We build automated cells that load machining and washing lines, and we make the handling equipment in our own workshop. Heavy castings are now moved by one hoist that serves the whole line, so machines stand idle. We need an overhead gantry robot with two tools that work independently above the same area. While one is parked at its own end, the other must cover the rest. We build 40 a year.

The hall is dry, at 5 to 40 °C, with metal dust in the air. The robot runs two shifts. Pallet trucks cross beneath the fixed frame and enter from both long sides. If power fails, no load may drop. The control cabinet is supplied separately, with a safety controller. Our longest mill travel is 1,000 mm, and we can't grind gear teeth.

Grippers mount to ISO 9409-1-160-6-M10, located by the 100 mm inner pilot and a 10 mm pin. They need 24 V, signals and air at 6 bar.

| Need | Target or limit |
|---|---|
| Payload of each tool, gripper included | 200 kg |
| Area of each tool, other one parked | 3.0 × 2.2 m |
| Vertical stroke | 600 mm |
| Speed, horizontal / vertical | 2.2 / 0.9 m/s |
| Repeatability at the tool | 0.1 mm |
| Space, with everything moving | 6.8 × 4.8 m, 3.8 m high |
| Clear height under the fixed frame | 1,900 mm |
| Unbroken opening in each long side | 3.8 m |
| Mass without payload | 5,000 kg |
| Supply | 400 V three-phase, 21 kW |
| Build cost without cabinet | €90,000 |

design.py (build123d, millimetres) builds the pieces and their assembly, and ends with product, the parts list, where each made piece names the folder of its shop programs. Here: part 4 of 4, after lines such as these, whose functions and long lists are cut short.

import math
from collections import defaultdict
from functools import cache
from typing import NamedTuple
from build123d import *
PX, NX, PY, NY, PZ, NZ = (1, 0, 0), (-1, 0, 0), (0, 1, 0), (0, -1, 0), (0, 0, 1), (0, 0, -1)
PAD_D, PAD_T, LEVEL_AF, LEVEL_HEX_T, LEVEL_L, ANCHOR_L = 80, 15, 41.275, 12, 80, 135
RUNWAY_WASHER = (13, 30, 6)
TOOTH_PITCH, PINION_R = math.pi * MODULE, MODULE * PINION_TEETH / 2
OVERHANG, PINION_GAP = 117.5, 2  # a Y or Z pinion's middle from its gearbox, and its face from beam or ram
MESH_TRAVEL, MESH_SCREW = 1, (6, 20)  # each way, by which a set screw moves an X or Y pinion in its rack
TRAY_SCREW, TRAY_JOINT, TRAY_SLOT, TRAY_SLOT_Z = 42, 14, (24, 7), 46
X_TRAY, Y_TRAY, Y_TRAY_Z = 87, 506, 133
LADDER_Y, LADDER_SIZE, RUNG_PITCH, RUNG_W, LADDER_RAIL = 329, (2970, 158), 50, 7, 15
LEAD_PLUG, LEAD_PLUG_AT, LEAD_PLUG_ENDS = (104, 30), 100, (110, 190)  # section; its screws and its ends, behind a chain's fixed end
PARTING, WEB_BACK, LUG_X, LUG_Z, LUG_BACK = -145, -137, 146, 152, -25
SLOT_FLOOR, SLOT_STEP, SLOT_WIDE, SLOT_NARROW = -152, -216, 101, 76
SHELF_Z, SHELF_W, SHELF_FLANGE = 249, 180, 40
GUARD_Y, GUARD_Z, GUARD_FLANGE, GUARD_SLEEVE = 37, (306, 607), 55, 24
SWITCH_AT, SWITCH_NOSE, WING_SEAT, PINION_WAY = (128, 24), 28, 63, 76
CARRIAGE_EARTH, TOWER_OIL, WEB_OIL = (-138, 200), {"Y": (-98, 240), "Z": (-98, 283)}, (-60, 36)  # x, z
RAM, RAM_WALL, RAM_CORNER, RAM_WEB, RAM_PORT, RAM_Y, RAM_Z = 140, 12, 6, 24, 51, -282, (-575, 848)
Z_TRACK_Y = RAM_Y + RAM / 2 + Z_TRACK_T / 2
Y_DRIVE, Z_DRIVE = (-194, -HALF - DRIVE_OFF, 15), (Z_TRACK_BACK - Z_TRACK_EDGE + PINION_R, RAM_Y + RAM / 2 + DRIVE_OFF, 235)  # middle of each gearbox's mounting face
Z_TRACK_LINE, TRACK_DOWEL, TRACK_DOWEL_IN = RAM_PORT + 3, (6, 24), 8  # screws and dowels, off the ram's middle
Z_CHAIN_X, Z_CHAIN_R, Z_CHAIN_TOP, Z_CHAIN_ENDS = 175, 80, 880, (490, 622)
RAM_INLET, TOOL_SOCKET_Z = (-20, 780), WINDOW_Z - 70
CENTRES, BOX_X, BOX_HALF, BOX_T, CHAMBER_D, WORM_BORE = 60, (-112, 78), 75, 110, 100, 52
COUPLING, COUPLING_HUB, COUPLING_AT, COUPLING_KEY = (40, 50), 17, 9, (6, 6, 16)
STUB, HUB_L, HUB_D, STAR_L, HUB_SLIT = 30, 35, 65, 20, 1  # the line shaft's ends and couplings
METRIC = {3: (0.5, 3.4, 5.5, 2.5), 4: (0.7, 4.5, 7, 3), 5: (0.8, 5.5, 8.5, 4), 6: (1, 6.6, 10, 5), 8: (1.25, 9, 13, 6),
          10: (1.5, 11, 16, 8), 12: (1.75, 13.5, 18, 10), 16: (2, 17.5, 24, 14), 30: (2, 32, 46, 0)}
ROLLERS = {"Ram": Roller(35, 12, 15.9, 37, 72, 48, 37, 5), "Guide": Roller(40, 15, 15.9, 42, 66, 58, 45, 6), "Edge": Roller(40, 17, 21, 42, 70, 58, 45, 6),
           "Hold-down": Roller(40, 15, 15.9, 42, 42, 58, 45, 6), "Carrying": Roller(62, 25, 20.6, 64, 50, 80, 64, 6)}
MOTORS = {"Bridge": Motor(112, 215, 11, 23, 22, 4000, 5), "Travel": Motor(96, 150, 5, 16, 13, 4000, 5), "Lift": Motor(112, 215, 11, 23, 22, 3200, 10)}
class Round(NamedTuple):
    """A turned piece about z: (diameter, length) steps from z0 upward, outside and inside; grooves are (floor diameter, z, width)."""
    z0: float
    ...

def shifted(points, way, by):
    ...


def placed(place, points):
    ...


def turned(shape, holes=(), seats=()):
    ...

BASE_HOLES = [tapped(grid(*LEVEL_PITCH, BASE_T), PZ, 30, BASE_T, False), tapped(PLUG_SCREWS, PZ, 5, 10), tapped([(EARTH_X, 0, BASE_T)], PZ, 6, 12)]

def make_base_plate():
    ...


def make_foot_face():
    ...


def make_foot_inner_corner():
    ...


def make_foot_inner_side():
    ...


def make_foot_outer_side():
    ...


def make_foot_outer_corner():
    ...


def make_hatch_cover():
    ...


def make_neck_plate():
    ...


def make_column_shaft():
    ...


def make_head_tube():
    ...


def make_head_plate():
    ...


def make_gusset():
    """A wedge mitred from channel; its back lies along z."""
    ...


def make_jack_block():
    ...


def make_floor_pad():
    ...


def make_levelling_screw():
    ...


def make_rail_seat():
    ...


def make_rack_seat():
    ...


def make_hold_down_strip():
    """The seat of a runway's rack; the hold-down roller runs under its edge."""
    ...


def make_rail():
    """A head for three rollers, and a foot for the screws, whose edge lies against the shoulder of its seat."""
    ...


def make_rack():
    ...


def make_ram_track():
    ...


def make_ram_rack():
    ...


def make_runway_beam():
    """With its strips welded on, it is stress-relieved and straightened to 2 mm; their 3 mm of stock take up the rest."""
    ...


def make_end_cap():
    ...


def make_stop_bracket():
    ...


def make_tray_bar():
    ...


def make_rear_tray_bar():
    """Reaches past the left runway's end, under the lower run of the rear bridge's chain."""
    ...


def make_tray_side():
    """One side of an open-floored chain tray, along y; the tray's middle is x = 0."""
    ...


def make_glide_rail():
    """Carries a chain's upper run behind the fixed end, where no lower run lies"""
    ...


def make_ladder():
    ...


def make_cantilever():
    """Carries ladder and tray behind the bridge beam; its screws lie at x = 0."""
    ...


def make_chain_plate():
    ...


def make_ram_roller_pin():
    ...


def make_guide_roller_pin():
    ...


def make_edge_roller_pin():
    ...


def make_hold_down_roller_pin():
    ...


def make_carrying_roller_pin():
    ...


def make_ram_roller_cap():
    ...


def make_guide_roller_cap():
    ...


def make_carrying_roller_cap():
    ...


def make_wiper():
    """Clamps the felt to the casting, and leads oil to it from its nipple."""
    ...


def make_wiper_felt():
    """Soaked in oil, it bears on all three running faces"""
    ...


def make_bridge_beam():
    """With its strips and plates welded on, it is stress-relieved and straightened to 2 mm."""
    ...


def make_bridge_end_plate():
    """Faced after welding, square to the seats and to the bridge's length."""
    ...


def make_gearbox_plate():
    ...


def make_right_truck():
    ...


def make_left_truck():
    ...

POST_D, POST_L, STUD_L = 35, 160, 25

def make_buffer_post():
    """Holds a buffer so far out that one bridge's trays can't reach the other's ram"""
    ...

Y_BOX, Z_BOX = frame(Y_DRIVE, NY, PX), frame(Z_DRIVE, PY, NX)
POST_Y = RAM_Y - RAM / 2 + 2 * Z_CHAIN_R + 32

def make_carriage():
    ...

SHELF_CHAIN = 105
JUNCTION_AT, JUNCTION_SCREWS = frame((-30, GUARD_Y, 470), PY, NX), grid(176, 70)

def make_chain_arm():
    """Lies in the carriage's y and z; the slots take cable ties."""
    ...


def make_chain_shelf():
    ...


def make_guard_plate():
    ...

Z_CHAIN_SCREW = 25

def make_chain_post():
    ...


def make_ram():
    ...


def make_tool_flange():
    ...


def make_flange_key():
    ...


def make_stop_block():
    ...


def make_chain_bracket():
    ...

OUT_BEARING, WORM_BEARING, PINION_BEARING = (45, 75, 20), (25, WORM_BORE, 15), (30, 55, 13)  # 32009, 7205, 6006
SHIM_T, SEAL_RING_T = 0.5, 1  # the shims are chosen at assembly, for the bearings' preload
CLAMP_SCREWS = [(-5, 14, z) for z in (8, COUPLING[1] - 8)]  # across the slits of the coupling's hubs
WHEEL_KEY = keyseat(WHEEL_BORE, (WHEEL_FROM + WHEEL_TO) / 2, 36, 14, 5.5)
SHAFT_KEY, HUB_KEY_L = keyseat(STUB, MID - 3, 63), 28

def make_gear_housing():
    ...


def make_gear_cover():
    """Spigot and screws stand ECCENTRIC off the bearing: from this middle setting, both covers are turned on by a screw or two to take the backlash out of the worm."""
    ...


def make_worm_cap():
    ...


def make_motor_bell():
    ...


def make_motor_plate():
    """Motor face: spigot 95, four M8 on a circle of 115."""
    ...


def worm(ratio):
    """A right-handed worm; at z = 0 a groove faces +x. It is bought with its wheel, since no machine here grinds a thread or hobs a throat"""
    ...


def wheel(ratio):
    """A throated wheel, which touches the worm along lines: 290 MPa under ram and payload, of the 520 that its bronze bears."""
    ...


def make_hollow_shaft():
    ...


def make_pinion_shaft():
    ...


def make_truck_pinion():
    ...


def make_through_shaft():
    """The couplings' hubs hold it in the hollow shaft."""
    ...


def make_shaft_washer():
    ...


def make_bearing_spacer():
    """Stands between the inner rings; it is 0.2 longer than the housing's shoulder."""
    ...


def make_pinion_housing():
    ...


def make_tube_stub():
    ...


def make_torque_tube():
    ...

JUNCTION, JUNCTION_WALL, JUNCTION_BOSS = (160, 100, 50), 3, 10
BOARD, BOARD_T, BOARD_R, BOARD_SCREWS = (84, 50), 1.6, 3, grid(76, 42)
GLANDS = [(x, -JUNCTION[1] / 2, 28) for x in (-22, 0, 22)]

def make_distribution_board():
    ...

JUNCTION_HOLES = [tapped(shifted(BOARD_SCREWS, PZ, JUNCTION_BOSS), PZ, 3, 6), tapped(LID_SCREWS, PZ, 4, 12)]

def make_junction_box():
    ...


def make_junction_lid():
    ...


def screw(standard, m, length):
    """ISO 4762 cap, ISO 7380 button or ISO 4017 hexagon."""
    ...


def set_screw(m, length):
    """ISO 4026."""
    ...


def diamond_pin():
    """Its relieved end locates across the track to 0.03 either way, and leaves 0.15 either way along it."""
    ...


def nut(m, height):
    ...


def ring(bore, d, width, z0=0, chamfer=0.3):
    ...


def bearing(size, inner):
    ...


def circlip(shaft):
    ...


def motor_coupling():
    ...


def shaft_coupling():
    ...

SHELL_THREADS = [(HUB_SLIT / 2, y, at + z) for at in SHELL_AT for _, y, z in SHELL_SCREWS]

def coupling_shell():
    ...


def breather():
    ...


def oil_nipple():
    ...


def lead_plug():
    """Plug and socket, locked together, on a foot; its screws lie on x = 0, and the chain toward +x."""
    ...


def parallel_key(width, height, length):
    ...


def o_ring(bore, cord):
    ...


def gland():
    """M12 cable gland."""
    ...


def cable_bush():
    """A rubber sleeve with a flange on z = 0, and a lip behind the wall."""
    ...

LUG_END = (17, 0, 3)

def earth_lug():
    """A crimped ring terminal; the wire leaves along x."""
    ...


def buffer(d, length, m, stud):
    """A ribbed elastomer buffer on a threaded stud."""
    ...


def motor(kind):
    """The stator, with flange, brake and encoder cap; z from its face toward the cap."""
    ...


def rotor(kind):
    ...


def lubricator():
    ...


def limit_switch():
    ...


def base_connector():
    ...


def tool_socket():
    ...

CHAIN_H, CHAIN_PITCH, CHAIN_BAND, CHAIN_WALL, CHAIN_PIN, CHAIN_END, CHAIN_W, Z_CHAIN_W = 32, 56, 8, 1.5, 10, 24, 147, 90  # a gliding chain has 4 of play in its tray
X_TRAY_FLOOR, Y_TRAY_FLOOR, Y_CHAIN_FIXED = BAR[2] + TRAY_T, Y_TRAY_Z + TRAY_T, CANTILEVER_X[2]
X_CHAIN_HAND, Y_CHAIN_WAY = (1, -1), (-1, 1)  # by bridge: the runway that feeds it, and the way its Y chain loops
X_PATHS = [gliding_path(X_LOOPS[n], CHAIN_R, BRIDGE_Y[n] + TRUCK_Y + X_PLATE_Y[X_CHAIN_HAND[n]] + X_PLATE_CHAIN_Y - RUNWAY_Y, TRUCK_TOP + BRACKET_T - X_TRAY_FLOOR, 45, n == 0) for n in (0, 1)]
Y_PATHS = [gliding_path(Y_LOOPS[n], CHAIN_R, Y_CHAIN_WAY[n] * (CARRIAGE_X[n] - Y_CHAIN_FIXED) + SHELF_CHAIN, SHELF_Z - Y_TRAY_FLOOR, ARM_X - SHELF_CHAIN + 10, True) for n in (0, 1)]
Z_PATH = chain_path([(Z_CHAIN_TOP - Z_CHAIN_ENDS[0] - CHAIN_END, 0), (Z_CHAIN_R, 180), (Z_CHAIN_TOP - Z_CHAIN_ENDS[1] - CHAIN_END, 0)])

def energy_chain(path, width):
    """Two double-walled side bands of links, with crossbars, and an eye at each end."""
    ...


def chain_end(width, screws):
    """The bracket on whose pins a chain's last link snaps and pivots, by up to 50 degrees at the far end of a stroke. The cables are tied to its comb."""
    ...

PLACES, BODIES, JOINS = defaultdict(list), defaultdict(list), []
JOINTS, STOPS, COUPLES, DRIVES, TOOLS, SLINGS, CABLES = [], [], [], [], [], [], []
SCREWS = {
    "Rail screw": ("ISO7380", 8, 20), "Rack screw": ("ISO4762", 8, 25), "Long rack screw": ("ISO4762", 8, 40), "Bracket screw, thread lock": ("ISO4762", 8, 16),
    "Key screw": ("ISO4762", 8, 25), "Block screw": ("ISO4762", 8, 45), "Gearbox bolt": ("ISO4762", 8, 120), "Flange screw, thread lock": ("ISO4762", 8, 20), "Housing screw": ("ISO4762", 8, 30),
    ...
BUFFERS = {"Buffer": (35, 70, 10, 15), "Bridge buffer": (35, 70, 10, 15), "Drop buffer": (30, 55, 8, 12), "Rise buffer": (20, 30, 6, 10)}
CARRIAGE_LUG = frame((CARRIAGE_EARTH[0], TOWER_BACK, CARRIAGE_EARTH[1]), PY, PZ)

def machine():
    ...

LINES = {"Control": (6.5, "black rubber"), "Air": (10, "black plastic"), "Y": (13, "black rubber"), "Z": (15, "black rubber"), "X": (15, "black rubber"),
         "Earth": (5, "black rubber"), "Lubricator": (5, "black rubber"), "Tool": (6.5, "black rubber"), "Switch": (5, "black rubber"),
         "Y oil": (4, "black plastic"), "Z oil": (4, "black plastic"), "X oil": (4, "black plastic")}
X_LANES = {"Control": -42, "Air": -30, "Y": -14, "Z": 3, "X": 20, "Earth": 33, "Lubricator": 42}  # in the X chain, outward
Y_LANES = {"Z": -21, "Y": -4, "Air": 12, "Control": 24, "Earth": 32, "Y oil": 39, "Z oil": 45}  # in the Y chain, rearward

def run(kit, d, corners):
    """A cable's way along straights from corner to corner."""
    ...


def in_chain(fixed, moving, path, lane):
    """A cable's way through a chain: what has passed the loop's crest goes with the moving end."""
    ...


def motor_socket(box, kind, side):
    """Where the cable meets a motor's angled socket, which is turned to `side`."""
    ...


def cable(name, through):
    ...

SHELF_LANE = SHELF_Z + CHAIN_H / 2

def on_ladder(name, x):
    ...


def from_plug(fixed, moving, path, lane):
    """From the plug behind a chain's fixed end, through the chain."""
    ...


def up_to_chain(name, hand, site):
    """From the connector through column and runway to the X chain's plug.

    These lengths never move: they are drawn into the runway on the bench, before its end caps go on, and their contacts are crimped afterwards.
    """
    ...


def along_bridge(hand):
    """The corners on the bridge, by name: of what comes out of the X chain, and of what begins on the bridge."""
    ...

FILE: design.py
def into_y_chain(name, hand):
    """Down between two rungs, and up through the tray's open floor to the Y chain's plug."""
    x, y, z = on_ladder(name, Y_CHAIN_FIXED + hand * 10 * RUNG_PITCH)
    lane, level, ahead = Y_TRAY + Y_LANES[name], Y_TRAY_FLOOR + CHAIN_H / 2, lambda s: Y_CHAIN_FIXED + hand * (LEAD_PLUG_ENDS[1] + s)
    if LINES[name][0] > 5:
        return [(x + hand * 6, y, z), (x - hand * 70, y, z - 76), (ahead(125), lane, z - 76), (ahead(25), lane, level), (ahead(0), lane, level)]
    return [(x + hand * 6, y, z), (x - hand * 44, y, z - 50), (ahead(220), lane - 20, z - 50), (ahead(150), lane - 20, level), (ahead(40), lane, level), (ahead(0), lane, level)]


def on_carriage(way):
    """The corners on the carriage, by name."""
    z, lug = SHELF_LANE, placed(CARRIAGE_LUG, [LUG_END])[0]
    tool, switch, supply = placed(JUNCTION_AT, [(x, -BOARD[1] / 2, height) for x, _, height in GLANDS])
    y_motor, z_motor, y_oil, z_oil = motor_socket(Y_BOX, "Travel", (0, 1)), motor_socket(Z_BOX, "Lift", (1, 0)), TOWER_OIL["Y"], TOWER_OIL["Z"]
    room_y, slot_y, gap_y = PARTING + 10, SLOT_FLOOR - 14, Y_DRIVE[1] + OVERHANG
    level = {name: z + max(lane + 2, 0) for name, lane in Y_LANES.items()}  # each crosses over those that turn off before it
    ends = {"Z": [(-120, 200, z), (-120, z_motor[1], z), (-120, *z_motor[1:]), z_motor],
            "Y": [(-130, 230, 225), (y_motor[0], 120, 225), (y_motor[0], -20, y_motor[2]), y_motor],
            "Air": [(145, 200, level["Air"]), (145, 60, z), (145, -45, z), (150, -60, 415)],
            "Control": [(supply[0], 200, level["Control"]), (*supply[:2], level["Control"]), supply],
            "Earth": [(lug[0], 200, level["Earth"]), (lug[0], 20, z), (*lug[:2], z), lug],
            "Y oil": [(y_oil[0], 200, level["Y oil"]), (y_oil[0], 20, y_oil[1]), (y_oil[0], room_y, y_oil[1]), (WEB_OIL[0], room_y, y_oil[1]), (WEB_OIL[0], slot_y, y_oil[1] - 40),
                      (WEB_OIL[0], slot_y, WEB_OIL[1]), (WEB_OIL[0], gap_y, WEB_OIL[1]), (Y_DRIVE[0] + PINION_R + 1, gap_y, WEB_OIL[1])],
            "Z oil": [(z_oil[0], 200, level["Z oil"]), (z_oil[0], 100, z_oil[1]), (z_oil[0], room_y, z_oil[1]), (Z_DRIVE[0], room_y, z_oil[1]), (Z_DRIVE[0], Z_TRACK_Y, z_oil[1]),
                      (Z_DRIVE[0], Z_TRACK_Y, z_oil[1] - 13.5)]}
    for name, lane in Y_LANES.items():
        x = way * (SHELF_CHAIN - 66 - 1.1 * lane)
        ends[name][:0] = [(way * (SHELF_CHAIN + 10), Y_TRAY + lane, z), (x, Y_TRAY + lane, z), (x, Y_TRAY - SHELF_W / 2 - 30, level[name])]
    return {**ends, "Tool": [tool, (*tool[:2], 278), (128, tool[1], 278), (128, -45, 278), (135, -60, 415)],
            "Switch": [switch, (*switch[:2], 330), (20, 90, 245), (190, 90, 240), (190, -200, 240), (175, -290, 180), (140, -290, 110), (140, -290, SWITCH_AT[1] + 29)]}


def wiring(n, site, bridge, carriage, on_ram, chains):
    hand, way = X_CHAIN_HAND[n], Y_CHAIN_WAY[n]
    fed, begun, near_oil = along_bridge(hand)
    cable("X oil", run(bridge, LINES["X oil"][0], near_oil))
    cable("X oil", run(bridge, LINES["X oil"][0], begun["X oil"]))
    feed = lambda name: from_plug(chains[0], bridge.body, X_PATHS[n], -hand * X_LANES[name])
    for name in X_LANES:
        cable(name, up_to_chain(name, hand, site))
    for name in ("X", "Lubricator", "Earth"):
        cable(name, feed(name) + run(bridge, LINES[name][0], fed[name]))
    for name, corners in on_carriage(way).items():
        d, side, through = LINES[name][0], {"Air": 1, "Tool": -1}.get(name), []
        if name in Y_LANES:
            cable(name, ([] if name in begun else feed(name)) + run(bridge, d, (begun.get(name) or fed[name]) + into_y_chain(name, hand)))
            through = from_plug(chains[1], carriage.body, Y_PATHS[n], way * Y_LANES[name])
        if not side:
            cable(name, through + run(carriage, d, corners))
            continue
        x, back, front, inlet = Z_CHAIN_X + 9 * side, POST_Y - CHAIN_H / 2, CHAIN_H / 2 - RAM / 2, RAM_INLET[1] - 5 * side
        through += run(carriage, d, [*corners, (x, back, 415), (x, back, Z_CHAIN_ENDS[0] - 10)]) + in_chain(chains[2], on_ram.body, Z_PATH, -9 * side)
        cable(name, through + run(on_ram, d, [(x, front, Z_CHAIN_ENDS[1] + 10), (x, front, 570), (114 - 6 * side, RAM_INLET[0], 570), (114 - 6 * side, RAM_INLET[0], inlet),
                                              (10 * side, RAM_INLET[0], inlet), (10 * side, 40, 0), (10 * side, 40, TOOL_SOCKET_Z + 20)]))


GREY, BLACK, RED = "#d3d5d2 paint", "#1d1d1f paint", "#a5222b paint"


def track_roller(r):
    return ring(r.bore, r.d, r.width, -r.width / 2, 0.6)


def thread(male, d, start, end, pitch=None):
    return {"male": male, "d": d, "pitch": pitch or METRIC[d][0], "from": list(start), "to": list(end)}


def made(folder, material, finish):
    return {"folder": folder, "material": material, "finish": finish}


def bought_motor(kind, stator, rotor):
    m = MOTORS[kind]
    name = f"AC servo motor 400 V, {m.rated} N m rated, {m.peak} N m peak, {m.rpm} rpm, keyed shaft, with {m.brake} N m spring-applied brake for emergency stops of 6 kJ and safe multi-turn absolute encoder"
    return {f"{kind} motor": {"bought": name, "finish": BLACK, "material": "aluminium", "grams": stator}, f"{kind} motor rotor": {"bought": name, "finish": "steel", "material": "steel", "grams": rotor}}


def bought_worm_set(kind, worm_grams, wheel_grams):
    name = f"matched worm gear set, centres {CENTRES}, ratio {MOTORS[kind].ratio}"
    return {f"{kind} worm": {"bought": f"case-hardened and ground worm of a {name}", "finish": "steel", "material": "case-hardening steel 16MnCr5", "grams": worm_grams},
            f"{kind} wheel": {"bought": f"throated CuSn12Ni wheel of a {name}", "finish": "bronze", "material": "phosphor bronze", "grams": wheel_grams}}


def bought_buffer(name, finish, grams, grade="polyurethane"):
    d, length, m, stud = BUFFERS[name]
    return {"bought": f"{grade} buffer {d}x{length} with steel stud M{m}", "finish": finish, "grams": grams, "threads": [thread(True, m, (0, 0, 0), (0, 0, -stud))]}


def bought_chain(path, width):
    return {"bought": f"energy chain {width}x{CHAIN_H}, {round(len(path) / CHAIN_PITCH)} links", "finish": "black plastic", "material": "PA6-GF30",
            "grams": round(len(path) * width / 90), "flexible": True}


def copies(name, piece):
    return [piece.moved(place) for place in PLACES[name]]


JUNCTION_THREADS = [*[thread(False, h.d, p, shifted([p], h.way, -h.depth)[0]) for h in JUNCTION_HOLES for p in h.points],
                    *[thread(False, 12, p, shifted([p], PY, JUNCTION_WALL)[0], 1.5) for p in GLANDS]]
PIECES = {
    "Base plate": made("base_plate", "mild steel S235", GREY),
    "Foot face": made("foot_face", "mild steel S235", GREY),
    "Foot inner corner": made("foot_inner_corner", "mild steel S235", GREY),
    "Foot inner side": made("foot_inner_side", "mild steel S235", GREY),
    "Foot outer side": made("foot_outer_side", "mild steel S235", GREY),
    "Foot outer corner": made("foot_outer_corner", "mild steel S235", GREY),
    "Neck plate": made("neck_plate", "mild steel S235", GREY),
    "Column shaft": made("column_shaft", "mild steel S235", GREY),
    "Head tube": made("head_tube", "mild steel S235", GREY),
    "Head plate": made("head_plate", "mild steel S235", GREY),
    "Gusset": made("gusset", "mild steel S235", GREY),
    "Jack block": made("jack_block", "mild steel S235", GREY),
    "Hatch cover": made("hatch_cover", "steel DC01", GREY),
    "Floor pad": made("floor_pad", "mild steel S235", "zinc steel"),
    "Levelling screw": made("levelling_screw", "free-cutting steel 11SMnPb30", "zinc steel"),
    "Runway beam": made("runway_beam", "structural steel S355", GREY),
    "End cap": made("end_cap", "steel DC01", "#dadddf paint"),
    "Rail": made("rail", "bearing steel 100Cr6", "steel"),
    "Rack": made("rack", "steel C45", "steel"),
    "Rail seat": made("rail_seat", "mild steel S235", GREY),
    "Rack seat": made("rack_seat", "mild steel S235", GREY),
    "Hold-down strip": made("hold_down_strip", "structural steel S355", GREY),
    "Stop bracket": made("stop_bracket", "mild steel S235", "blackened steel"),
    "Tray bar": made("tray_bar", "mild steel S235", BLACK),
    "Rear tray bar": made("rear_tray_bar", "mild steel S235", BLACK),
    "Tray side": made("tray_side", "steel DC01", BLACK),
    "Glide rail": made("glide_rail", "acetal (POM)", "black plastic"),
    "Bridge beam": made("bridge_beam", "structural steel S355", GREY),
    "Bridge end plate": made("bridge_end_plate", "mild steel S235", GREY),
    "Gearbox plate": made("gearbox_plate", "mild steel S235", GREY),
    "Right truck": made("right_truck", "cast iron", GREY),
    "Left truck": made("left_truck", "cast iron", GREY),
    "Buffer post": made("buffer_post", "mild steel S235", "blackened steel"),
    "Cantilever": made("cantilever", "mild steel S235", BLACK),
    "Ladder": made("ladder", "steel DC01", BLACK),
    "Chain plate": made("chain_plate", "mild steel S235", BLACK),
    "Ram roller pin": made("ram_roller_pin", "alloy steel 42CrMo4", "blackened steel"),
    "Guide roller pin": made("guide_roller_pin", "alloy steel 42CrMo4", "blackened steel"),
    "Edge roller pin": made("edge_roller_pin", "alloy steel 42CrMo4", "blackened steel"),
    "Hold-down roller pin": made("hold_down_roller_pin", "alloy steel 42CrMo4", "blackened steel"),
    "Carrying roller pin": made("carrying_roller_pin", "alloy steel 42CrMo4", "blackened steel"),
    "Ram roller cap": made("ram_roller_cap", "mild steel S235", "zinc steel"),
    "Guide roller cap": made("guide_roller_cap", "mild steel S235", "zinc steel"),
    "Carrying roller cap": made("carrying_roller_cap", "mild steel S235", "zinc steel"),
    "Wiper": made("wiper", "acetal (POM)", "black plastic"),
    "Wiper felt": made("wiper_felt", "felt", "dark grey felt"),
    "Carriage": made("carriage", "aluminium A356", RED),
    "Chain arm": made("chain_arm", "mild steel S235", BLACK),
    "Chain shelf": made("chain_shelf", "mild steel S235", BLACK),
    "Guard plate": made("guard_plate", "mild steel S235", BLACK),
    "Chain post": made("chain_post", "mild steel S235", "zinc steel"),
    "Distribution board": made("distribution_board", "FR4", "green plastic"),
    "Ram": made("ram", "aluminium 6063-T6", "aluminium"),
    "Ram track": made("ram_track", "bearing steel 100Cr6", "steel"),
    "Ram rack": made("ram_rack", "bearing steel 100Cr6", "steel"),
    "Tool flange": made("tool_flange", "aluminium 6061-T6", RED),
    "Flange key": made("flange_key", "mild steel S235", "blackened steel"),
    "Stop block": made("stop_block", "mild steel S235", "blackened steel"),
    "Chain bracket": made("chain_bracket", "mild steel S235", "zinc steel"),
    "Gear housing": made("gear_housing", "aluminium 6061-T6", "aluminium"),
    "Gear cover": made("gear_cover", "aluminium 6061-T6", "#d8283c paint"),
    "Worm cap": made("worm_cap", "aluminium 6061-T6", "aluminium"),
    "Motor bell": made("motor_bell", "aluminium 6061-T6", "aluminium"),
    "Motor plate": made("motor_plate", "aluminium 6061-T6", "aluminium"),
    "Hollow shaft": made("hollow_shaft", "steel C45", "steel"),
    "Pinion shaft": made("pinion_shaft", "case-hardening steel 16MnCr5", "steel"),
    "Truck pinion": made("truck_pinion", "case-hardening steel 16MnCr5", "steel"),
    "Through shaft": made("through_shaft", "steel C45", "steel"),
    "Shaft washer": made("shaft_washer", "steel C45", "blackened steel"),
    "Bearing spacer": made("bearing_spacer", "steel C45", "blackened steel"),
    "Pinion housing": made("pinion_housing", "mild steel S235", "blackened steel"),
    "Tube stub": made("tube_stub", "structural steel S355", GREY),
    "Torque tube": made("torque_tube", "mild steel S235", GREY),
    "Anchor": {"bought": "ROD M16x135", "finish": "zinc steel"},
    "Anchor washer": {"bought": "ISO7089 M16", "finish": "zinc steel"},
    "Anchor nut": {"bought": "ISO4032 M16", "finish": "zinc steel"},
    "Lock nut": {"bought": "thin hexagon nut M30x2, DIN 439", "finish": "zinc steel", "material": "steel", "grams": 110, "threads": [thread(False, 30, (0, 0, 0), (0, 0, 15))]},
    "Runway washer": {"bought": "thick hardened washer DIN 7349 13x30x6", "finish": "zinc steel", "material": "steel", "grams": 27},
    "Post stud": {"bought": "ROD M10x25"},
    "Dowel": {"bought": "ISO2338 12x35"},
    "Track dowel": {"bought": "ISO2338 6x24"},
    "Diamond pin": {"bought": "diamond locating pin 6x24, head 5.94, hardened", "finish": "steel", "material": "steel", "grams": 5},
    "Mesh screw": {"bought": "ISO4026 M6x20"},
    "Ram roller": {"bought": "double-row ball bearing track roller LR5201-2Z 12x35x15.9", "finish": "steel", "material": "steel", "grams": 70},
    "Ram roller circlip": {"bought": "circlip DIN 471 12x1", "finish": "blackened steel", "material": "spring steel", "grams": 1, "flexible": True},
    "Guide roller": {"bought": "double-row ball bearing track roller LR5202-2Z 15x40x15.9", "finish": "steel", "material": "steel", "grams": 100},
    "Guide roller circlip": {"bought": "circlip DIN 471 15x1", "finish": "blackened steel", "material": "spring steel", "grams": 1, "flexible": True},
    "Edge roller": {"bought": "double-row cylindrical roller bearing track roller NUTR17 17x40x21, 18.5 kN", "finish": "steel", "material": "steel", "grams": 150},
    "Edge roller circlip": {"bought": "circlip DIN 471 17x1", "finish": "blackened steel", "material": "spring steel", "grams": 1, "flexible": True},
    "Carrying roller": {"bought": "double-row ball bearing track roller LR5205-2Z 25x62x20.6", "finish": "steel", "material": "steel", "grams": 290},
    "Carrying roller circlip": {"bought": "circlip DIN 471 25x1.2", "finish": "blackened steel", "material": "spring steel", "grams": 1, "flexible": True},
    "Pinion circlip": {"bought": "circlip DIN 471 30x1.5", "finish": "blackened steel", "material": "spring steel", "grams": 3, "flexible": True},
    "Output bearing inner ring": {"bought": "tapered roller bearing 32009 45x75x20", "finish": "steel", "material": "steel", "grams": 170},
    "Output bearing outer ring": {"bought": "tapered roller bearing 32009 45x75x20", "finish": "steel", "material": "steel", "grams": 170},
    "Worm bearing inner ring": {"bought": "angular contact ball bearing 7205-2RS 25x52x15, greased for life", "finish": "steel", "material": "steel", "grams": 65},
    "Worm bearing outer ring": {"bought": "angular contact ball bearing 7205-2RS 25x52x15, greased for life", "finish": "steel", "material": "steel", "grams": 65},
    "Pinion bearing inner ring": {"bought": "ball bearing 6006-2RS 30x55x13", "finish": "steel", "material": "steel", "grams": 60},
    "Pinion bearing outer ring": {"bought": "ball bearing 6006-2RS 30x55x13", "finish": "steel", "material": "steel", "grams": 60},
    "Output shim": {"bought": "shim ring DIN 988 60x75x0.5", "finish": "steel", "material": "steel", "grams": 6},
    "Worm shim": {"bought": "shim ring DIN 988 42x52x0.5", "finish": "steel", "material": "steel", "grams": 3},
    "Sealing ring": {"bought": "copper sealing ring DIN 7603 A 10x14x1", "finish": "copper", "material": "copper", "grams": 0.6},
    "Wheel key": {"bought": "parallel key DIN 6885 A 14x9x36", "finish": "steel", "material": "steel", "grams": 33},
    "Shaft key": {"bought": "parallel key DIN 6885 A 8x7x63", "finish": "steel", "material": "steel", "grams": 27},
    "Hub key": {"bought": "parallel key DIN 6885 A 8x7x28", "finish": "steel", "material": "steel", "grams": 12},
    "Worm key": {"bought": "parallel key DIN 6885 A 6x6x16", "finish": "steel", "material": "steel", "grams": 4},
    "Output seal": {"bought": "radial shaft seal DIN 3760 45x65x8 NBR", "finish": "black rubber", "material": "rubber NBR", "grams": 25},
    "Worm seal": {"bought": "radial shaft seal DIN 3760 22x40x7 NBR", "finish": "black rubber", "material": "rubber NBR", "grams": 11},
    "Cover O-ring": {"bought": "ORING 95.5x2.5", "material": "rubber NBR"},
    "Worm O-ring": {"bought": "ORING 50.7x1.8", "material": "rubber NBR"},
    "Coupling": {"bought": "elastomer jaw coupling with keyed clamp hubs, 40x50, bores 19, 34 N m", "finish": "aluminium", "material": "aluminium", "grams": 130,
                 "threads": [thread(False, 5, (1, y, z), (12, y, z)) for _, y, z in CLAMP_SCREWS]},
    "Shaft coupling": {"bought": "elastomer jaw coupling with split clamp hubs, 65x90, bores 30, 160 N m", "finish": "aluminium", "material": "aluminium", "grams": 400,
                       "threads": [thread(False, 8, p, shifted([p], PX, 17)[0]) for p in SHELL_THREADS]},
    "Coupling shell": {"bought": "half shell for a split clamp hub 65, bore 30", "finish": "aluminium", "material": "aluminium", "grams": 100},
    "Breather": {"bought": "gearbox breather valve M10", "finish": "brass", "material": "brass", "grams": 30, "threads": [thread(True, 10, (0, 0, 0), (0, 0, -8))]},
    "Oil nipple": {"bought": "funnel oil nipple DIN 3405 M6", "finish": "brass", "material": "brass", "grams": 2, "threads": [thread(True, 6, (0, 0, 0), (0, 0, -5))]},
    **bought_worm_set("Travel", 990, 1010),
    **bought_worm_set("Lift", 1130, 860),
    **bought_motor("Bridge", 8500, 3500),
    **bought_motor("Travel", 4600, 1700),
    **bought_motor("Lift", 8500, 3500),
    "Buffer": bought_buffer("Buffer", "#c8161d plastic", 90),
    "Bridge buffer": bought_buffer("Bridge buffer", "black rubber", 90),
    "Drop buffer": bought_buffer("Drop buffer", "#c9c9c4 plastic", 60, "solid 95 Shore A polyurethane"),
    "Rise buffer": bought_buffer("Rise buffer", "black rubber", 12),
    "Front X energy chain": bought_chain(X_PATHS[0], CHAIN_W),
    "Rear X energy chain": bought_chain(X_PATHS[1], CHAIN_W),
    "Front Y energy chain": bought_chain(Y_PATHS[0], CHAIN_W),
    "Rear Y energy chain": bought_chain(Y_PATHS[1], CHAIN_W),
    "Z energy chain": bought_chain(Z_PATH, Z_CHAIN_W),
    "Wide chain end": {"bought": f"end bracket for a cable carrier {CHAIN_W} wide", "finish": "black plastic", "material": "PA6-GF30", "grams": 50},
    "Narrow chain end": {"bought": "end bracket for a cable carrier 90 wide", "finish": "black plastic", "material": "PA6-GF30", "grams": 35},
    "Tool socket": {"bought": "tool socket block: M12 8-pole 24 V 2 A, and air coupling 10 mm", "finish": "black plastic", "material": "PA6-GF30", "grams": 90},
    "Lubricator": {"bought": "automatic lubricator 24 V, 125 ml, four outlets", "finish": "#d8d6c6 plastic", "material": "PC", "grams": 450},
    "Limit switch": {"bought": "Z overtravel limit switch, inductive for all metals, 8 mm, 24 V", "finish": "blackened steel", "material": "zinc", "grams": 400},
    "Base connector": {"bought": "heavy-duty modular connector, size 24 B, 500 V 16 A", "finish": "grey paint", "material": "aluminium", "grams": 900},
    "Lead plug": {"bought": "flat modular connector, plug and socket, with motor, signal, earth and tube modules, 500 V 16 A", "finish": "black plastic", "material": "PA6-GF30", "grams": 350},
    "Junction box": {"bought": "junction box 160x100x50, IP65", "finish": BLACK, "material": "aluminium", "grams": 380, "threads": JUNCTION_THREADS},
    "Junction lid": {"bought": "lid of junction box 160x100", "finish": BLACK, "material": "aluminium", "grams": 160},
    "Guard sleeve": {"bought": "spacer sleeve 6.4x12x24", "finish": "blackened steel", "material": "steel", "grams": 16},
    "Cable bush": {"bought": "snap-in cable bush for a hole of 25, bore 21", "finish": "black rubber", "material": "rubber NBR", "grams": 3},
    "Earth lug": {"bought": "earth ring terminal DIN 46234, M6, 6 mm2", "finish": "zinc steel", "material": "copper", "grams": 2},
    "Cable gland": {"bought": "GLAND M12"},
    **{name: {"bought": f"{standard} M{m}x{length}"} for name, (standard, m, length) in SCREWS.items()}}
for name in ("Gear cover screw", "Gearbox bolt"):
    PIECES[name]["finish"] = "zinc steel"
PIECES["Levelling screw"]["threads"] = [thread(True, 30, (0, 0, LEVEL_HEX_T + 4), (0, 0, LEVEL_L))]
PIECES["Base plate"]["threads"] = [thread(False, 30, p, (*p[:2], 0)) for p in BASE_HOLES[0].points]

if __name__ == "__main__":
    order = machine()
    assembly = Compound(children=[
        *copies("Base plate", make_base_plate()),  # Base plate
        *copies("Foot face", make_foot_face()),  # Foot face
        *copies("Foot inner corner", make_foot_inner_corner()),  # Foot inner corner
        *copies("Foot inner side", make_foot_inner_side()),  # Foot inner side
        *copies("Foot outer side", make_foot_outer_side()),  # Foot outer side
        *copies("Foot outer corner", make_foot_outer_corner()),  # Foot outer corner
        *copies("Neck plate", make_neck_plate()),  # Neck plate
        *copies("Column shaft", make_column_shaft()),  # Column shaft
        *copies("Head tube", make_head_tube()),  # Head tube
        *copies("Head plate", make_head_plate()),  # Head plate
        *copies("Gusset", make_gusset()),  # Gusset
        *copies("Jack block", make_jack_block()),  # Jack block
        *copies("Hatch cover", make_hatch_cover()),  # Hatch cover
        *copies("Floor pad", make_floor_pad()),  # Floor pad
        *copies("Levelling screw", make_levelling_screw()),  # Levelling screw
        *copies("Runway beam", make_runway_beam()),  # Runway beam
        *copies("End cap", make_end_cap()),  # End cap
        *copies("Rail", make_rail()),  # Rail
        *copies("Rack", make_rack()),  # Rack
        *copies("Rail seat", make_rail_seat()),  # Rail seat
        *copies("Rack seat", make_rack_seat()),  # Rack seat
        *copies("Hold-down strip", make_hold_down_strip()),  # Hold-down strip
        *copies("Stop bracket", make_stop_bracket()),  # Stop bracket
        *copies("Tray bar", make_tray_bar()),  # Tray bar
        *copies("Rear tray bar", make_rear_tray_bar()),  # Rear tray bar
        *copies("Tray side", make_tray_side()),  # Tray side
        *copies("Glide rail", make_glide_rail()),  # Glide rail
        *copies("Bridge beam", make_bridge_beam()),  # Bridge beam
        *copies("Bridge end plate", make_bridge_end_plate()),  # Bridge end plate
        *copies("Gearbox plate", make_gearbox_plate()),  # Gearbox plate
        *copies("Right truck", make_right_truck()),  # Right truck
        *copies("Left truck", make_left_truck()),  # Left truck
        *copies("Buffer post", make_buffer_post()),  # Buffer post
        *copies("Cantilever", make_cantilever()),  # Cantilever
        *copies("Ladder", make_ladder()),  # Ladder
        *copies("Chain plate", make_chain_plate()),  # Chain plate
        *copies("Ram roller pin", make_ram_roller_pin()),  # Ram roller pin
        *copies("Guide roller pin", make_guide_roller_pin()),  # Guide roller pin
        *copies("Edge roller pin", make_edge_roller_pin()),  # Edge roller pin
        *copies("Hold-down roller pin", make_hold_down_roller_pin()),  # Hold-down roller pin
        *copies("Carrying roller pin", make_carrying_roller_pin()),  # Carrying roller pin
        *copies("Ram roller cap", make_ram_roller_cap()),  # Ram roller cap
        *copies("Guide roller cap", make_guide_roller_cap()),  # Guide roller cap
        *copies("Carrying roller cap", make_carrying_roller_cap()),  # Carrying roller cap
        *copies("Wiper", make_wiper()),  # Wiper
        *copies("Wiper felt", make_wiper_felt()),  # Wiper felt
        *copies("Carriage", make_carriage()),  # Carriage
        *copies("Chain arm", make_chain_arm()),  # Chain arm
        *copies("Chain shelf", make_chain_shelf()),  # Chain shelf
        *copies("Guard plate", make_guard_plate()),  # Guard plate
        *copies("Chain post", make_chain_post()),  # Chain post
        *copies("Distribution board", make_distribution_board()),  # Distribution board
        *copies("Ram", make_ram()),  # Ram
        *copies("Ram track", make_ram_track()),  # Ram track
        *copies("Ram rack", make_ram_rack()),  # Ram rack
        *copies("Tool flange", make_tool_flange()),  # Tool flange
        *copies("Flange key", make_flange_key()),  # Flange key
        *copies("Stop block", make_stop_block()),  # Stop block
        *copies("Chain bracket", make_chain_bracket()),  # Chain bracket
        *copies("Gear housing", make_gear_housing()),  # Gear housing
        *copies("Gear cover", make_gear_cover()),  # Gear cover
        *copies("Worm cap", make_worm_cap()),  # Worm cap
        *copies("Motor bell", make_motor_bell()),  # Motor bell
        *copies("Motor plate", make_motor_plate()),  # Motor plate
        *copies("Hollow shaft", make_hollow_shaft()),  # Hollow shaft
        *copies("Pinion shaft", make_pinion_shaft()),  # Pinion shaft
        *copies("Truck pinion", make_truck_pinion()),  # Truck pinion
        *copies("Through shaft", make_through_shaft()),  # Through shaft
        *copies("Shaft washer", make_shaft_washer()),  # Shaft washer
        *copies("Bearing spacer", make_bearing_spacer()),  # Bearing spacer
        *copies("Pinion housing", make_pinion_housing()),  # Pinion housing
        *copies("Tube stub", make_tube_stub()),  # Tube stub
        *copies("Torque tube", make_torque_tube()),  # Torque tube
        *copies("Anchor", turned(Round(-ANCHOR_L, [(16, ANCHOR_L)], chamfer=1))),  # Anchor
        *copies("Anchor washer", ring(17, 30, 3)),  # Anchor washer
        *copies("Anchor nut", nut(16, 14.8)),  # Anchor nut
        *copies("Lock nut", nut(30, 15)),  # Lock nut
        *copies("Runway washer", ring(*RUNWAY_WASHER)),  # Runway washer
        *copies("Post stud", turned(Round(-STUD_L, [(10, STUD_L)]))),  # Post stud
        *copies("Dowel", turned(Round(0, [(12, 35)], chamfer=1))),  # Dowel
        *copies("Track dowel", turned(Round(0, [TRACK_DOWEL]))),  # Track dowel
        *copies("Diamond pin", diamond_pin()),  # Diamond pin
        *copies("Mesh screw", set_screw(*MESH_SCREW)),  # Mesh screw
        *copies("Ram roller", track_roller(ROLLERS["Ram"])),  # Ram roller
        *copies("Ram roller circlip", circlip(ROLLERS["Ram"].bore)),  # Ram roller circlip
        *copies("Guide roller", track_roller(ROLLERS["Guide"])),  # Guide roller
        *copies("Guide roller circlip", circlip(ROLLERS["Guide"].bore)),  # Guide roller circlip
        *copies("Edge roller", track_roller(ROLLERS["Edge"])),  # Edge roller
        *copies("Edge roller circlip", circlip(ROLLERS["Edge"].bore)),  # Edge roller circlip
        *copies("Carrying roller", track_roller(ROLLERS["Carrying"])),  # Carrying roller
        *copies("Carrying roller circlip", circlip(ROLLERS["Carrying"].bore)),  # Carrying roller circlip
        *copies("Pinion circlip", circlip(STUB)),  # Pinion circlip
        *copies("Output bearing inner ring", bearing(OUT_BEARING, True)),  # Output bearing inner ring
        *copies("Output bearing outer ring", bearing(OUT_BEARING, False)),  # Output bearing outer ring
        *copies("Worm bearing inner ring", bearing(WORM_BEARING, True)),  # Worm bearing inner ring
        *copies("Worm bearing outer ring", bearing(WORM_BEARING, False)),  # Worm bearing outer ring
        *copies("Pinion bearing inner ring", bearing(PINION_BEARING, True)),  # Pinion bearing inner ring
        *copies("Pinion bearing outer ring", bearing(PINION_BEARING, False)),  # Pinion bearing outer ring
        *copies("Output shim", ring(60, 74.9, SHIM_T, chamfer=0.05)),  # Output shim
        *copies("Worm shim", ring(42, 51.9, SHIM_T, chamfer=0.05)),  # Worm shim
        *copies("Sealing ring", ring(10.2, 13.9, SEAL_RING_T, chamfer=0.05)),  # Sealing ring
        *copies("Wheel key", parallel_key(14, 9, WHEEL_KEY.size[0])),  # Wheel key
        *copies("Shaft key", parallel_key(8, 7, SHAFT_KEY.size[0])),  # Shaft key
        *copies("Hub key", parallel_key(8, 7, HUB_KEY_L)),  # Hub key
        *copies("Worm key", parallel_key(*COUPLING_KEY)),  # Worm key
        *copies("Output seal", ring(45, 65, 8)),  # Output seal
        *copies("Worm seal", ring(22, 40, 7)),  # Worm seal
        *copies("Cover O-ring", o_ring(95.5, 2.5)),  # Cover O-ring
        *copies("Worm O-ring", o_ring(50.7, 1.8)),  # Worm O-ring
        *copies("Coupling", motor_coupling()),  # Coupling
        *copies("Shaft coupling", shaft_coupling()),  # Shaft coupling
        *copies("Coupling shell", coupling_shell()),  # Coupling shell
        *copies("Breather", breather()),  # Breather
        *copies("Oil nipple", oil_nipple()),  # Oil nipple
        *copies("Travel worm", worm(5)),  # Travel worm
        *copies("Travel wheel", wheel(5)),  # Travel wheel
        *copies("Lift worm", worm(10)),  # Lift worm
        *copies("Lift wheel", wheel(10)),  # Lift wheel
        *copies("Bridge motor", motor("Bridge")),  # Bridge motor

        *copies("Bridge motor rotor", rotor("Bridge")),  # Bridge motor rotor
        *copies("Travel motor", motor("Travel")),  # Travel motor
        *copies("Travel motor rotor", rotor("Travel")),  # Travel motor rotor
        *copies("Lift motor", motor("Lift")),  # Lift motor
        *copies("Lift motor rotor", rotor("Lift")),  # Lift motor rotor
        *copies("Buffer", buffer(*BUFFERS["Buffer"])),  # Buffer
        *copies("Bridge buffer", buffer(*BUFFERS["Bridge buffer"])),  # Bridge buffer
        *copies("Drop buffer", buffer(*BUFFERS["Drop buffer"])),  # Drop buffer
        *copies("Rise buffer", buffer(*BUFFERS["Rise buffer"])),  # Rise buffer
        *copies("Front X energy chain", energy_chain(X_PATHS[0], CHAIN_W)),  # Front X energy chain
        *copies("Rear X energy chain", energy_chain(X_PATHS[1], CHAIN_W)),  # Rear X energy chain
        *copies("Front Y energy chain", energy_chain(Y_PATHS[0], CHAIN_W)),  # Front Y energy chain
        *copies("Rear Y energy chain", energy_chain(Y_PATHS[1], CHAIN_W)),  # Rear Y energy chain
        *copies("Z energy chain", energy_chain(Z_PATH, Z_CHAIN_W)),  # Z energy chain
        *copies("Wide chain end", chain_end(CHAIN_W, TRAY_SCREW)),  # Wide chain end
        *copies("Narrow chain end", chain_end(Z_CHAIN_W, Z_CHAIN_SCREW)),  # Narrow chain end
        *copies("Tool socket", tool_socket()),  # Tool socket
        *copies("Lubricator", lubricator()),  # Lubricator
        *copies("Limit switch", limit_switch()),  # Limit switch
        *copies("Base connector", base_connector()),  # Base connector
        *copies("Lead plug", lead_plug()),  # Lead plug
        *copies("Junction box", make_junction_box()),  # Junction box
        *copies("Junction lid", make_junction_lid()),  # Junction lid
        *copies("Guard sleeve", ring(6.4, 12, GUARD_SLEEVE)),  # Guard sleeve
        *copies("Cable bush", cable_bush()),  # Cable bush
        *copies("Earth lug", earth_lug()),  # Earth lug
        *copies("Cable gland", gland()),  # Cable gland
        *copies("Rail screw", screw(*SCREWS["Rail screw"])),  # Rail screw
        *copies("Rack screw", screw(*SCREWS["Rack screw"])),  # Rack screw
        *copies("Long rack screw", screw(*SCREWS["Long rack screw"])),  # Long rack screw
        *copies("Bracket screw, thread lock", screw(*SCREWS["Bracket screw, thread lock"])),  # Bracket screw, thread lock
        *copies("Key screw", screw(*SCREWS["Key screw"])),  # Key screw
        *copies("Block screw", screw(*SCREWS["Block screw"])),  # Block screw
        *copies("Gearbox bolt", screw(*SCREWS["Gearbox bolt"])),  # Gearbox bolt
        *copies("Flange screw, thread lock", screw(*SCREWS["Flange screw, thread lock"])),  # Flange screw, thread lock
        *copies("Housing screw", screw(*SCREWS["Housing screw"])),  # Housing screw
        *copies("Shell screw", screw(*SCREWS["Shell screw"])),  # Shell screw
        *copies("Gear cover screw", screw(*SCREWS["Gear cover screw"])),  # Gear cover screw
        *copies("Drain plug", screw(*SCREWS["Drain plug"])),  # Drain plug
        *copies("Tray screw, thread lock", screw(*SCREWS["Tray screw, thread lock"])),  # Tray screw, thread lock
        *copies("Cover screw, thread lock", screw(*SCREWS["Cover screw, thread lock"])),  # Cover screw, thread lock
        *copies("Post screw, thread lock", screw(*SCREWS["Post screw, thread lock"])),  # Post screw, thread lock
        *copies("Guard screw, thread lock", screw(*SCREWS["Guard screw, thread lock"])),  # Guard screw, thread lock
        *copies("Cap screw", screw(*SCREWS["Cap screw"])),  # Cap screw
        *copies("Bar screw", screw(*SCREWS["Bar screw"])),  # Bar screw
        *copies("Bell screw", screw(*SCREWS["Bell screw"])),  # Bell screw
        *copies("Small cap screw", screw(*SCREWS["Small cap screw"])),  # Small cap screw
        *copies("End cap screw, thread lock", screw(*SCREWS["End cap screw, thread lock"])),  # End cap screw, thread lock
        *copies("Lid screw", screw(*SCREWS["Lid screw"])),  # Lid screw
        *copies("Board screw", screw(*SCREWS["Board screw"])),  # Board screw
        *copies("Shaft screw, thread lock", screw(*SCREWS["Shaft screw, thread lock"])),  # Shaft screw, thread lock
        *copies("Stop screw", screw(*SCREWS["Stop screw"])),  # Stop screw
        *copies("Oil plug", screw(*SCREWS["Oil plug"])),  # Oil plug
        *copies("Tool flange bolt", screw(*SCREWS["Tool flange bolt"])),  # Tool flange bolt
        *copies("Jack screw", screw(*SCREWS["Jack screw"])),  # Jack screw
        *copies("Runway bolt", screw(*SCREWS["Runway bolt"])),  # Runway bolt
        *copies("Truck bolt", screw(*SCREWS["Truck bolt"])),  # Truck bolt
    ])

    product = {
        "name": "Two-carriage overhead gantry robot",
        "yearly": 40,
        "pieces": PIECES,
        "bodies": dict(BODIES),
        "joins": JOINS,
        "joints": JOINTS,
        "stops": STOPS,
        "couples": COUPLES,
        "slings": SLINGS,
        # The worms drive back. Ram and payload weigh 2570 N; the lift motor's brake holds 7300 N, before the worm's friction helps.
        # The controller's ramps are 2 m/s2 on X (2300 N with friction) and 3 m/s2 on Y (1400 N) and Z; the loaded masses are 1000, 420 and 262 kg.
        "drives": DRIVES,
        "tools": TOOLS,
        # Supply, from the cabinet to the connector in each front column's foot (one for each bridge):
        #   560 V DC link from 400 V three-phase, fused at 40 A: six servo channels in the cabinet
        #   24 V, fused at 10 A: brakes, through the safety controller's brake outputs; 24 V, fused at 2 A: control, lubricator and tool
        #   air, 6 bar: a hose of 10 mm to the tool socket
        #   protective earth, 6 mm2: to a lug each on base plate, bridge beam and carriage; each motor has its own core; the ram carries 24 V only
        # Y motor: a channel of 4 A rated, 12 A peak; hybrid cable of 13 mm (4 x 1.5 mm2, brake pair, encoder and thermistor pair)
        # X and Z motors: a channel of 10 A rated, 20 A peak each; hybrid cable of 15 mm (4 x 2.5 mm2, brake pair, encoder and thermistor pair)
        # Every line is plugged behind the fixed end of each X and Y chain, so that a chain's leads are changed, or a bridge is taken off, on their own.
        # Control cable of 6.5 mm: 24 V and signals to the distribution board, which fuses and feeds the Z overtravel switch and the tool socket
        # Lubricator: 24 V and its level signal, by a cable of 5 mm; four tubes of 4 mm lead its oil to the four pinions
        # The safety controller watches the absolute encoders: toward each end of travel, and toward the other bridge, it holds the speed under the ramp's,
        # down to 250 mm/s over the last 100 mm. A trip of the Z overtravel switch is latched until it is reset.
        # Between the bridges, it keeps the sum of both stopping distances below the gap.
        # The control lowers the accelerations, never the braking, whenever the six channels together would draw more than 20 kW.
        # The stop buttons and fence switches stand at the cabinet. Their two channels give a category 1 stop: the drives brake on their ramps, then lose their torque, and the brakes drop.
        # If power or a drive fails, the brakes alone stop each axis from full speed sooner than its ramp would, with 50 ms to close:
        # X in 1040 mm (ramp 1560), Y in 760 (1040), Z downward in 145 (165).
        "cables": CABLES,
        "order": order,
        "show": [{"move": {"X1": 500, "Y1": -800, "X2": -500, "Y2": 800}, "seconds": 1.3},
                 {"move": {"Z1": -470, "Z2": -470}, "seconds": 1},
                 {"move": {"Z1": 0, "Z2": 0}, "seconds": 1},
                 {"move": {"X1": -100, "Y1": 100, "X2": 100, "Y2": -100}, "seconds": 1.4},
                 {"move": {"Z1": -300, "Z2": -300}, "seconds": 0.8},
                 {"move": {"X1": 0, "Y1": 0, "Z1": 0, "X2": 0, "Y2": 0, "Z2": 0}, "seconds": 0.8}],
        "stands": False,
        "mounted": [f"{name}-{k + 1}" for name in ("Anchor", "Floor pad") for k in range(len(PLACES[name]))],
        "spec": {"grams": 4300000, "volts": 400, "watts": 21000, "size": [4360, 6010, 3240], "mates": [["Tool flange-1", "PCD 160"]]},
    }
